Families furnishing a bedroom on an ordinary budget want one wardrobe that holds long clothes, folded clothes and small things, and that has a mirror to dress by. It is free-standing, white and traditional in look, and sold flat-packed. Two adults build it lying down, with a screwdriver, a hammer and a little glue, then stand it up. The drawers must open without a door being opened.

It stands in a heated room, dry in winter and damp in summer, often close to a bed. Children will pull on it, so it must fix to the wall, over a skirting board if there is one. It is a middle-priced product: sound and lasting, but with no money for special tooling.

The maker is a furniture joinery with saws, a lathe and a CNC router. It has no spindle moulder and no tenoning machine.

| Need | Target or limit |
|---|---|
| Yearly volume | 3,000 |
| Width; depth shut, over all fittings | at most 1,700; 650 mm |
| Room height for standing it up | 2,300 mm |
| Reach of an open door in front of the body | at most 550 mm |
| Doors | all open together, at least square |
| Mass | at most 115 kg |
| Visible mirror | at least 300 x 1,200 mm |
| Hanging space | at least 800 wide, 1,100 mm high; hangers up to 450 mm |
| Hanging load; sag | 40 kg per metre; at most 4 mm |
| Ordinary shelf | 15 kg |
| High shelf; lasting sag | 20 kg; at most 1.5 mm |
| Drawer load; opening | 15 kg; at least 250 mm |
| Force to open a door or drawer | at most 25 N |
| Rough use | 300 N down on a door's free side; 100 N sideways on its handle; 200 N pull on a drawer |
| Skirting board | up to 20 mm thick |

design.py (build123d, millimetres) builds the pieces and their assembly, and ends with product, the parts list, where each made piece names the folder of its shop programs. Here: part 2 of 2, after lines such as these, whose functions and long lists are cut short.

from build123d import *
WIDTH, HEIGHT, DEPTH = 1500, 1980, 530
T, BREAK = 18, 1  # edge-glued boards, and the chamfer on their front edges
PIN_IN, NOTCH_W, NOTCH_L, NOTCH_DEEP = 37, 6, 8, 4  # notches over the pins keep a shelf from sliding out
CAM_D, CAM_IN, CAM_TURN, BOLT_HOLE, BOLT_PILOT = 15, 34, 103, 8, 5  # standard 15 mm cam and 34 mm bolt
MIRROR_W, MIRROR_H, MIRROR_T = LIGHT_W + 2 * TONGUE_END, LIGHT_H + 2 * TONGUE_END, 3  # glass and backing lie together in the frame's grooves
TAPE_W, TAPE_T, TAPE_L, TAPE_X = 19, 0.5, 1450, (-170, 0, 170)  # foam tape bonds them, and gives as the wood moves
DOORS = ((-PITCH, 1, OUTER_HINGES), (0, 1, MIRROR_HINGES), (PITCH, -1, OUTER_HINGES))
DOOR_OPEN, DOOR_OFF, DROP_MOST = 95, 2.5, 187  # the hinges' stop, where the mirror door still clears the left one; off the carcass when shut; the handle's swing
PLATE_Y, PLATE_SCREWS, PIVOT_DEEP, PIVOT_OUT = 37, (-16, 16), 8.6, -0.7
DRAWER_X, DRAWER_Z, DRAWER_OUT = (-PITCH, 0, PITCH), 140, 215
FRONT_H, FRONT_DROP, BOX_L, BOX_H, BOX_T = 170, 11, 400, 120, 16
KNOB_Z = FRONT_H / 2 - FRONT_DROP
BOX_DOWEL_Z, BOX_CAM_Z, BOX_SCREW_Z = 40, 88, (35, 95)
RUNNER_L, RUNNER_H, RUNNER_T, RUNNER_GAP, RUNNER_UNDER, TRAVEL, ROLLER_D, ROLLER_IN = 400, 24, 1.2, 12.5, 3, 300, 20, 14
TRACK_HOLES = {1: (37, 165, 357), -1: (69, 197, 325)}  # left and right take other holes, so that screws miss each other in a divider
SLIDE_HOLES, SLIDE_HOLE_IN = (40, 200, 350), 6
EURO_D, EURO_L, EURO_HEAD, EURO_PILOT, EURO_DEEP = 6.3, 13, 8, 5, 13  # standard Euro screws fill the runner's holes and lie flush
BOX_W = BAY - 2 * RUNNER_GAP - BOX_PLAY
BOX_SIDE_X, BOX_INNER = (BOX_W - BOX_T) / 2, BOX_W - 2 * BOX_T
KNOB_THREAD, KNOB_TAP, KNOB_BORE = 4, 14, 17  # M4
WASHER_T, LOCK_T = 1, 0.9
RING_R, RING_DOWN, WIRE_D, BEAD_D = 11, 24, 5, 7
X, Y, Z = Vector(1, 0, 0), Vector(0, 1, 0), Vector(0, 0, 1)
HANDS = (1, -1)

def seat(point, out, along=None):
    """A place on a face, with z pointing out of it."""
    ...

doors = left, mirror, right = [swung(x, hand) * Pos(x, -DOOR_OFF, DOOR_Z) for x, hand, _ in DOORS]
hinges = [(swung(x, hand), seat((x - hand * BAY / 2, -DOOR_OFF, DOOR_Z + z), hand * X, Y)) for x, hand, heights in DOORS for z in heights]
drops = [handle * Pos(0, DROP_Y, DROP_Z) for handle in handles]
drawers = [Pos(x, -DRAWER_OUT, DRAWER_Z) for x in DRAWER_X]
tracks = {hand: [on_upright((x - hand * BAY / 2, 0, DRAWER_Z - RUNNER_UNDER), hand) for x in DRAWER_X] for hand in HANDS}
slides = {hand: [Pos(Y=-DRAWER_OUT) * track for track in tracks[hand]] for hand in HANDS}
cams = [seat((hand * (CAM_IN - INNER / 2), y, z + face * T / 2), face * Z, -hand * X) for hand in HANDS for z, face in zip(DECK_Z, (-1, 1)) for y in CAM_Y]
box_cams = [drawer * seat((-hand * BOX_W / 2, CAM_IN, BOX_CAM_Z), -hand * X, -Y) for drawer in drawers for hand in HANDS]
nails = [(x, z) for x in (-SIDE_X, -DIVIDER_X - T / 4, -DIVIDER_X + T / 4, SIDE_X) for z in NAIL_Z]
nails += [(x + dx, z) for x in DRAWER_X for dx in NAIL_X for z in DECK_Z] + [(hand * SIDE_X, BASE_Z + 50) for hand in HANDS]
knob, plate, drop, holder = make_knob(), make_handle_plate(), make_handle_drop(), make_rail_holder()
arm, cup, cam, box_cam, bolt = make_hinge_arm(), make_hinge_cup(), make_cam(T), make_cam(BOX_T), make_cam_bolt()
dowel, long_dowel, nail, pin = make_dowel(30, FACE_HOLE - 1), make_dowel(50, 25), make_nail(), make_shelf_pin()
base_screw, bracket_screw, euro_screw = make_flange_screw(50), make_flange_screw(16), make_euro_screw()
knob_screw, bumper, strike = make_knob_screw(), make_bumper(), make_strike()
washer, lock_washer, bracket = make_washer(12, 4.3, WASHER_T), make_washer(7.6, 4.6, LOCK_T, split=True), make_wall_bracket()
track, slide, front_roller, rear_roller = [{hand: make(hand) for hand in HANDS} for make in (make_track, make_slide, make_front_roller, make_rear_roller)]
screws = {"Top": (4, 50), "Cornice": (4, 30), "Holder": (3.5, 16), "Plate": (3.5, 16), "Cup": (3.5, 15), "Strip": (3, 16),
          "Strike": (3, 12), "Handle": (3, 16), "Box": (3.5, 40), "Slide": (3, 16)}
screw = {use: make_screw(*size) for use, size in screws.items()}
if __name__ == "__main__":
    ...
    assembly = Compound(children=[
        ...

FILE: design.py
        *[place * Rot(Z=-CAM_TURN) * box_cam for place in box_cams],  # Drawer cam
        *[place * seat((CAM_IN, 0, -BOX_T / 2), -X) * bolt for place in box_cams],  # Drawer bolt
        *[drawer * seat((-hand * BOX_SIDE_X, 0, BOX_DOWEL_Z), Y) * dowel for drawer in drawers for hand in HANDS],  # Drawer dowel
        *[drawer * seat((-hand * BOX_W / 2, BOX_L - BOX_T / 2, z), -hand * X) * screw["Box"] for drawer in drawers for hand in HANDS for z in BOX_SCREW_Z],  # Box screw
        *[drawer * seat((0, -T, KNOB_Z), -Y) * knob for drawer in drawers],  # Knob
        *[drawer * seat((0, 0, KNOB_Z), Y) * washer for drawer in drawers],  # Knob washer
        *[drawer * seat((0, WASHER_T, KNOB_Z), Y) * lock_washer for drawer in drawers],  # Lock washer
        *[drawer * seat((0, WASHER_T + LOCK_T, KNOB_Z), Y) * knob_screw for drawer in drawers],  # Knob screw
        *[place * track[1] for place in tracks[1]],  # Left track
        *[place * track[-1] for place in tracks[-1]],  # Right track
        *[place * front_roller[1] for place in tracks[1]],  # Left front roller
        *[place * front_roller[-1] for place in tracks[-1]],  # Right front roller
        *[place * slide[1] for place in slides[1]],  # Left slide
        *[place * slide[-1] for place in slides[-1]],  # Right slide
        *[place * rear_roller[1] for place in slides[1]],  # Left rear roller
        *[place * rear_roller[-1] for place in slides[-1]],  # Right rear roller
        *[place * Pos(hand * x, RUNNER_H / 2, RUNNER_T) * euro_screw for hand in HANDS for place in tracks[hand] for x in TRACK_HOLES[hand]],  # Track screw
        *[slides[hand][k] * seat((hand * x, RUNNER_UNDER - RUNNER_T - 1, RUNNER_GAP + SLIDE_HOLE_IN), -Y) * screw["Slide"] for k in range(3) for hand in HANDS for x in SLIDE_HOLES],  # Slide screw
    ])

    def lot(name, count, k=0):
        """The names of the k-th lot of count copies."""
        return [f"{name}-{k * count + n + 1}" for n in range(count)]

    def put(copies, way=None, travel=60):
        return {"put": copies.split(", ") if isinstance(copies, str) else copies, **({"from": way, "travel": travel} if way else {})}

    def turned_in(copy, place):
        out = place.z_axis.direction
        return {**put(copy, out, 20), "turn": {"at": place.position, "axis": out, "angle": CAM_TURN}}

    def placed(steps):
        return [copy for step in steps for copy in step.get("put") or placed(step["steps"]) if not copy.startswith("@")]

    def made(names, material, finish, **more):
        return {name: {"folder": name.lower().replace(" ", "_"), "material": material, "finish": finish, **more} for name in names.split(", ")}

    def bought(names, sold_as, material, finish, grams, **more):
        return {name: {"bought": sold_as, "material": material, "finish": finish, "grams": grams, **more} for name in names.split(", ")}

    def wood_thread(d, pitch, length):
        return [{"male": True, "d": d, "pitch": -pitch, "from": [0, 0, 0], "to": [0, 0, -length]}]

    door_names, sides = ("Left", "Mirror", "Right"), ("Left", "Right")
    door_rails = (["Door rail-1", "Middle rail-1", "Left arched rail-1"], ["Mirror rail-1", "Mirror rail-2"], ["Door rail-2", "Middle rail-2", "Right arched rail-1"])
    door_panels = {0: ["Lower panel-1", "Left arched panel-1"], 2: ["Lower panel-2", "Right arched panel-1"]}

    def door_steps(k):
        across, back, n = DOORS[k][1] * doors[k].x_axis.direction, doors[k].y_axis.direction, k + 1
        if door_names[k] == "Mirror":
            panels = [{"group": "mirror", "steps": [put("Mirror back-1"), put(lot("Mirror tape", 3), -back), put("Mirror-1", -back)]}, put("@mirror", across, 420)]
            fittings = [put("Closing strip-1", back), put(lot("Strip screw", 7), back)]
        else:
            panels = [put(door_panels[k], across, 420)]
            fittings = [put(lot("Strike plate", 2, k // 2), back), put(lot("Strike screw", 4, k // 2), back)]
        return [put(f"{door_names[k]} hinge stile-1"), put(door_rails[k], across), *panels, put(f"{door_names[k]} handle stile-1", across), *fittings,
                put(f"Handle plate-{n}, Handle drop-{n}", -back), put(lot("Handle screw", 2, k), -back), put(lot("Bumper", 2, k), back),
                put(lot("Hinge cup", 3, k) + lot("Hinge arm", 3, k), back), put(lot("Cup screw", 6, k), back)]

    def drawer_steps(k):
        n = k + 1
        return [put(f"Drawer front-{n}"), put(lot("Drawer bolt", 2, k), Y), put(lot("Drawer dowel", 2, k), Y), put([f"{side} drawer side-{n}" for side in sides], Y),
                *[turned_in(f"Drawer cam-{j + 1}", box_cams[j]) for j in (2 * k, 2 * k + 1)], put(f"Drawer bottom-{n}", Y, 420), put(f"Drawer back-{n}", Y),
                *[put(lot("Box screw", 2, 2 * k + j), -hand * X) for j, hand in enumerate(HANDS)], *[put(f"{name}-{n}", Y) for name in ("Knob washer", "Lock washer", "Knob screw")], put(f"Knob-{n}", -Y),
                *[put(f"{side} slide-{n}, {side} rear roller-{n}", -Z) for side in sides], put(lot("Slide screw", 6, k), -Z)]

    lift_in = [(0, DRAWER_OUT + 2 * ROLLER_IN + ROLLER_D + 2 - RUNNER_L, 0), (0, 0, RUNNER_H + 1), (0, -100, 0)]  # over the front rollers
    hinge_name = f"concealed cup hinge 35 mm, half overlay, soft-closing, {DOOR_OPEN} deg"
    handle_name = "furniture drop handle on a back plate 90 x 26, antique brass on zinc"
    left_runner, right_runner = [f"roller drawer runner 400, {side.lower()}, six holes, opens 300, 25 kg a pair" for side in sides]

    product = {
        "name": "Three-door wardrobe",
        "yearly": 3000,
        "pieces": {
            **made("Left side, Right side, Partition, Divider, Floor, Top, Top rail, Cornice, Base front, Base back, Base side, Foot, Shelf, Hat shelf, "
                   "Left hinge stile, Mirror hinge stile, Right hinge stile, Left handle stile, Mirror handle stile, Right handle stile, Door rail, Mirror rail, Middle rail, "
                   "Left arched rail, Right arched rail, Lower panel, Left arched panel, Right arched panel, Closing strip, Drawer front", "pine", "white paint"),
            **made("Left drawer side, Right drawer side, Drawer back", "pine", "pine"),
            **made("Outer back, Middle back, Mirror back", "plywood", "white paint"),
            **made("Drawer bottom", "plywood", "pine"),
            **made("Joining strip", "PVC", "white plastic"),
            **made("Clothes rail", "mild steel S235", "chrome"),  # cut from tube that is sold plated
            **bought("Rail holder", "end support for oval wardrobe tube 30 x 15, open top, chromed zinc", "zinc", "chrome", 26),
            **bought("Handle plate", handle_name, "zinc", "#30281c paint", 34),  # handles and knobs: brass plate under tinted lacquer
            **bought("Handle drop", handle_name, "zinc", "#30281c paint", 13),
            **bought("Knob", "furniture knob 30 x 21, M4, antique brass on zinc", "zinc", "#463c22 paint", 30,
                     threads=[{"male": False, "d": KNOB_THREAD, "pitch": 0.7, "from": [0, 0, 0], "to": [0, 0, KNOB_TAP]}]),
            **bought("Mirror", f"safety-backed mirror glass {MIRROR_W} x {MIRROR_H} x {MIRROR_T}", "glass", "chrome", 4140),  # silvered on its back, with ground edges
            **bought("Mirror tape", f"double-sided foam mirror tape {TAPE_W} x {TAPE_T}, {TAPE_L} long", "foam", "white plastic", 4),
            **bought("Hinge arm", hinge_name, "mild steel", "nickel-plated steel", 48),
            **bought("Hinge cup", hinge_name, "mild steel", "nickel-plated steel", 19),
            **bought("Left track", left_runner, "mild steel S235", "white paint", 184),
            **bought("Right track", right_runner, "mild steel S235", "white paint", 184),
            **bought("Left slide", left_runner, "mild steel S235", "white paint", 172),
            **bought("Right slide", right_runner, "mild steel S235", "white paint", 172),
            **bought("Left front roller, Left rear roller", left_runner, "pa6", "grey plastic", 2),
            **bought("Right front roller, Right rear roller", right_runner, "pa6", "grey plastic", 2),
            **bought("Cam", "cabinet cam fitting 15 x 13, board 18, for bolt 24 or 34, zinc", "zinc", "zinc", 7.9),
            **bought("Drawer cam", "cabinet cam fitting 15 x 12, board 16, for bolt 24 or 34, zinc", "zinc", "zinc", 7.3),
            **bought("Cam bolt, Drawer bolt", "cam connector bolt 34, wood thread, 5 mm hole, for 15 mm cam", "zinc steel", "zinc steel", 8.7, threads=wood_thread(6.2, 2.2, 11)),

            **bought("Base screw", "flange-head wood screw 4 x 50", "zinc steel", "zinc steel", 4.5, threads=wood_thread(4, 1.8, 50)),
            **bought("Bracket screw", "flange-head wood screw 4 x 16", "zinc steel", "zinc steel", 2.2, threads=wood_thread(4, 1.8, 16)),

            **bought("Track screw", "countersunk Euro screw 6.3 x 13, for 5 mm holes", "zinc steel", "zinc steel", 2.4, threads=wood_thread(EURO_D, 2.2, EURO_L)),
            **bought("Side dowel, Divider dowel, Drawer dowel", "beech dowel 8 x 30", "beech", "beech", 1),
            **bought("Partition dowel, Base dowel", "beech dowel 8 x 50", "beech", "beech", 1.8),
            **bought("Shelf pin", "shelf support pin 5 x 16, steel, 15 kg", "mild steel", "nickel", 2.7),
            **bought("Nail", "nail 1.4 x 25, flat head 3.2, steel", "mild steel wire", "bright steel", 0.3),
            **bought("Knob washer", "large or penny washer ISO7093 M4, 12 x 1, zinc steel", "mild steel", "zinc steel", 0.77),
            **bought("Lock washer", "spring lock washer M4, DIN 127 B, 4.1 x 7.6 x 0.9", "zinc steel", "zinc steel", 0.19),
            **bought("Wall bracket", "slotted anti-tip angle bracket 85 x 70 x 25 x 3", "mild steel", "zinc steel", 83),  # the buyer picks the screws and plugs that suit the wall
            **bought("Bumper", "self-adhesive door bumper 6 x 2.5", "rubber", "clear", 0.1),
            **bought("Strike plate", "strike plate 30 x 12", "mild steel", "zinc steel", 3),
            **{f"{use} screw": {"bought": f"WOOD {d}x{length}"} for use, (d, length) in screws.items()},
            "Knob screw": {"bought": "ISO7045 M4x30"},
        },
        "bodies": {  # the runners' rollers turn on their rivets, and are listed with their profiles
            "carcass": ["Floor-1"],
            **{f"{name.lower()} door": [c for c in placed(door_steps(k)) if not c.startswith(("Hinge arm", "Handle drop"))] for k, name in enumerate(door_names)},
            **{f"drop {k + 1}": [f"Handle drop-{k + 1}"] for k in range(3)},
            **{f"drawer {k + 1}": placed(drawer_steps(k)) for k in range(3)},
        },
        "joins": [
            *[[pin, board, "glue"] for k, side in enumerate(sides) for j, deck in enumerate(("Floor-1", "Top-1", "Top rail-1")) for pin in lot("Side dowel", 2, 3 * k + j) for board in (f"{side} side-1", deck)],
            *[[pin, board, "glue"] for pin in lot("Divider dowel", 2) for board in ("Floor-1", "Divider-2")],
            *[[pin, board, "glue"] for pin in lot("Partition dowel", 2) for board in ("Floor-1", "Divider-1", "Partition-1")],
            *[[pin, board, "glue"] for k, end in enumerate(("Base front-1", "Base back-1")) for j in range(2) for pin in lot("Base dowel", 2, 2 * k + j) for board in (end, f"Base side-{j + 1}")],
            *[[foot, end, "glue"] for k, end in enumerate(("Base front-1", "Base back-1")) for foot in lot("Foot", 2, k)],
            *[[f"Drawer dowel-{2 * k + j + 1}", board, "glue"] for k in range(3) for j, side in enumerate(sides) for board in (f"Drawer front-{k + 1}", f"{side} drawer side-{k + 1}")],
            *[[rail, f"{name} {kind} stile-1", "glue"] for name, rails in zip(door_names, door_rails) for rail in rails for kind in ("hinge", "handle")],
            *[[bumper, rails[end], "glue"] for k, rails in enumerate(door_rails) for bumper, end in zip(lot("Bumper", 2, k), (0, -1))],
            *[[panel, rail, "rests"] for k, panels in door_panels.items() for panel, rail in zip(panels, door_rails[k])],  # unglued, and shut in by the grooves all round
            *[["Mirror back-1", piece, "glue"] for piece in (*door_rails[1], "Mirror hinge stile-1", "Mirror handle stile-1")],
            *[[strip, sheet, "glue"] for strip in lot("Mirror tape", 3) for sheet in ("Mirror-1", "Mirror back-1")],
            *[[board, pin, "rests"] for k, board in enumerate(lot("Shelf", 3) + ["Hat shelf-1"]) for pin in lot("Shelf pin", 4, k)],
            *[["Clothes rail-1", holder, "rests"] for holder in lot("Rail holder", 2)],
        ],
        "joints": [  # the hinges pull their doors shut over the last 20 to 30 degrees, and a dip in the runners keeps the drawers in
            *[{"name": f"{name.lower()} door", "type": "hinge", "on": "carcass", "moves": f"{name.lower()} door", "at": (hinges[3 * k + 1][1] * Pos(-PIVOT_DEEP, 0, PIVOT_OUT)).position,
               "axis": -DOORS[k][1] * Z, "range": [-DOOR_OPEN, 0]} for k, name in enumerate(door_names)],
            *[{"name": f"drop {k + 1}", "type": "hinge", "on": f"{name.lower()} door", "moves": f"drop {k + 1}", "at": drops[k].position, "axis": -drops[k].x_axis.direction,
               "range": [0, DROP_MOST], "holds_by": "hand"} for k, name in enumerate(door_names)],
            *[{"name": f"drawer {n}", "type": "slide", "on": "carcass", "moves": f"drawer {n}", "at": drawers[n - 1].position, "axis": -Y, "range": [-DRAWER_OUT, TRAVEL - DRAWER_OUT]} for n in (1, 2, 3)],
        ],
        "stops": [
            *[{"joint": f"{name.lower()} door", "at": -DOOR_OPEN, "between": [f"Bumper-{2 * k + 2}", "Top rail-1"]} for k, name in enumerate(door_names)],
            *[{"joint": f"{name.lower()} door", "at": 0, "between": [f"Hinge cup-{3 * k + 2}", f"Hinge arm-{3 * k + 2}"]} for k, name in enumerate(door_names)],
            *[{"joint": f"drawer {n}", "at": -DRAWER_OUT, "between": [f"Drawer front-{n}", "Floor-1"]} for n in (1, 2, 3)],
        ],
        "order": [
            put("Floor-1"), put(lot("Partition dowel", 2) + lot("Divider dowel", 2), -Z), put(lot("Divider", 2), -Z), put("Partition-1", Z),
            put("Top-1", Z), put(lot("Top screw", 2), Z),
            {"group": "pediment", "steps": [put("Top rail-1"), put("Cornice-1", -Y), put(lot("Cornice screw", 6), Y)]}, put("@pediment", -Y),
            *[step for k, (side, hand) in enumerate(zip(sides, HANDS)) for step in (
                {"group": f"{side} side", "steps": [put(f"{side} side-1"), put(lot("Cam bolt", 4, k), hand * X), put(lot("Side dowel", 6, k), hand * X)]}, put(f"@{side} side", -hand * X))],
            *[turned_in(copy, place) for copy, place in zip(lot("Cam", 8), cams)],
            *[step for k, (side, hand) in enumerate(zip(sides, HANDS)) for step in (
                put(lot(f"{side} track", 3) + lot(f"{side} front roller", 3), hand * X), put(lot("Track screw", 9, k), hand * X),
                put(f"Rail holder-{k + 1}", hand * X), put(lot("Holder screw", 2, k), hand * X), put([pin for j in range(4) for pin in lot("Shelf pin", 2, 2 * j + k)], hand * X))],
            {"group": "base", "steps": [put("Base front-1"), put(lot("Base dowel", 4), Y), put(lot("Base side", 2), Y), put(lot("Base dowel", 4, 1), Y), put("Base back-1", Y), put(lot("Foot", 4), -Z)]},
            put("@base", -Z), put(lot("Base screw", 8), -Z, 120),
            {"group": "back", "steps": [put("Middle back-1"), put("Joining strip-1", X), put("Outer back-2", X)]},
            put("@back", Y), put("Outer back-1", Y), put(lot("Nail", len(nails)), Y), put(lot("Wall bracket", 2), Z), put(lot("Bracket screw", 4), Z),  # now it is stood up and fixed to the wall, before any drawer or door can be pulled
            {"put": ["Clothes rail-1"], "path": [(0, 0, 40), (0, -DEPTH, 0)]}, {"put": lot("Shelf", 3) + ["Hat shelf-1"], "path": [(0, 0, NOTCH_DEEP + 2), (0, -DEPTH - T, 0)]},
            *[step for k in range(3) for step in ({"group": f"drawer {k + 1}", "steps": drawer_steps(k)}, {"put": [f"@drawer {k + 1}"], "path": lift_in})],
            *[step for k, (_, hand, _) in enumerate(DOORS) for step in (
                {"group": f"door {k + 1}", "steps": door_steps(k)}, {"put": [f"@door {k + 1}"], "path": [(hand * 20, 0, 0), (0, -150, 0)]}, put(lot("Plate screw", 6, k), hand * X))],
        ],
        "show": [
            {"move": {f"drawer {n}": -DRAWER_OUT for n in (1, 2, 3)}, "seconds": 1},
            {"move": {"mirror door": -DOOR_OPEN}, "seconds": 0.9},
            {"move": {"left door": -DOOR_OPEN, "right door": -DOOR_OPEN}, "seconds": 1.1},
            {"move": {f"drop {n}": 80 for n in (1, 2, 3)}, "seconds": 0.6},
            {"move": {"left door": 0, "right door": 0}, "seconds": 1},
            {"move": {"mirror door": 0}, "seconds": 0.9},
            {"move": {f"{name} {n}": 0 for name in ("drop", "drawer") for n in (1, 2, 3)}, "seconds": 0.9},
        ],
        "carries": [{"on": lot("Shelf", 3), "newtons": 3 * 150}, {"on": lot("Drawer bottom", 3), "newtons": 3 * 150},
                    {"on": ["Hat shelf-1"], "newtons": 200}, {"on": ["Clothes rail-1"], "newtons": 370}],
        "spec": {"size": [None, None, HEIGHT], "grams": 102700,
                 "loads": [{"on": "Handle drop-1", "newtons": 100, "way": drops[0].x_axis.direction, "at": (drops[0] * Pos(Y=-RING_DOWN - RING_R)).position},
                           {"on": "Knob-2", "newtons": 200, "way": -Y}, {"on": "Mirror handle stile-1", "newtons": 300, "way": -Z}]},
    }
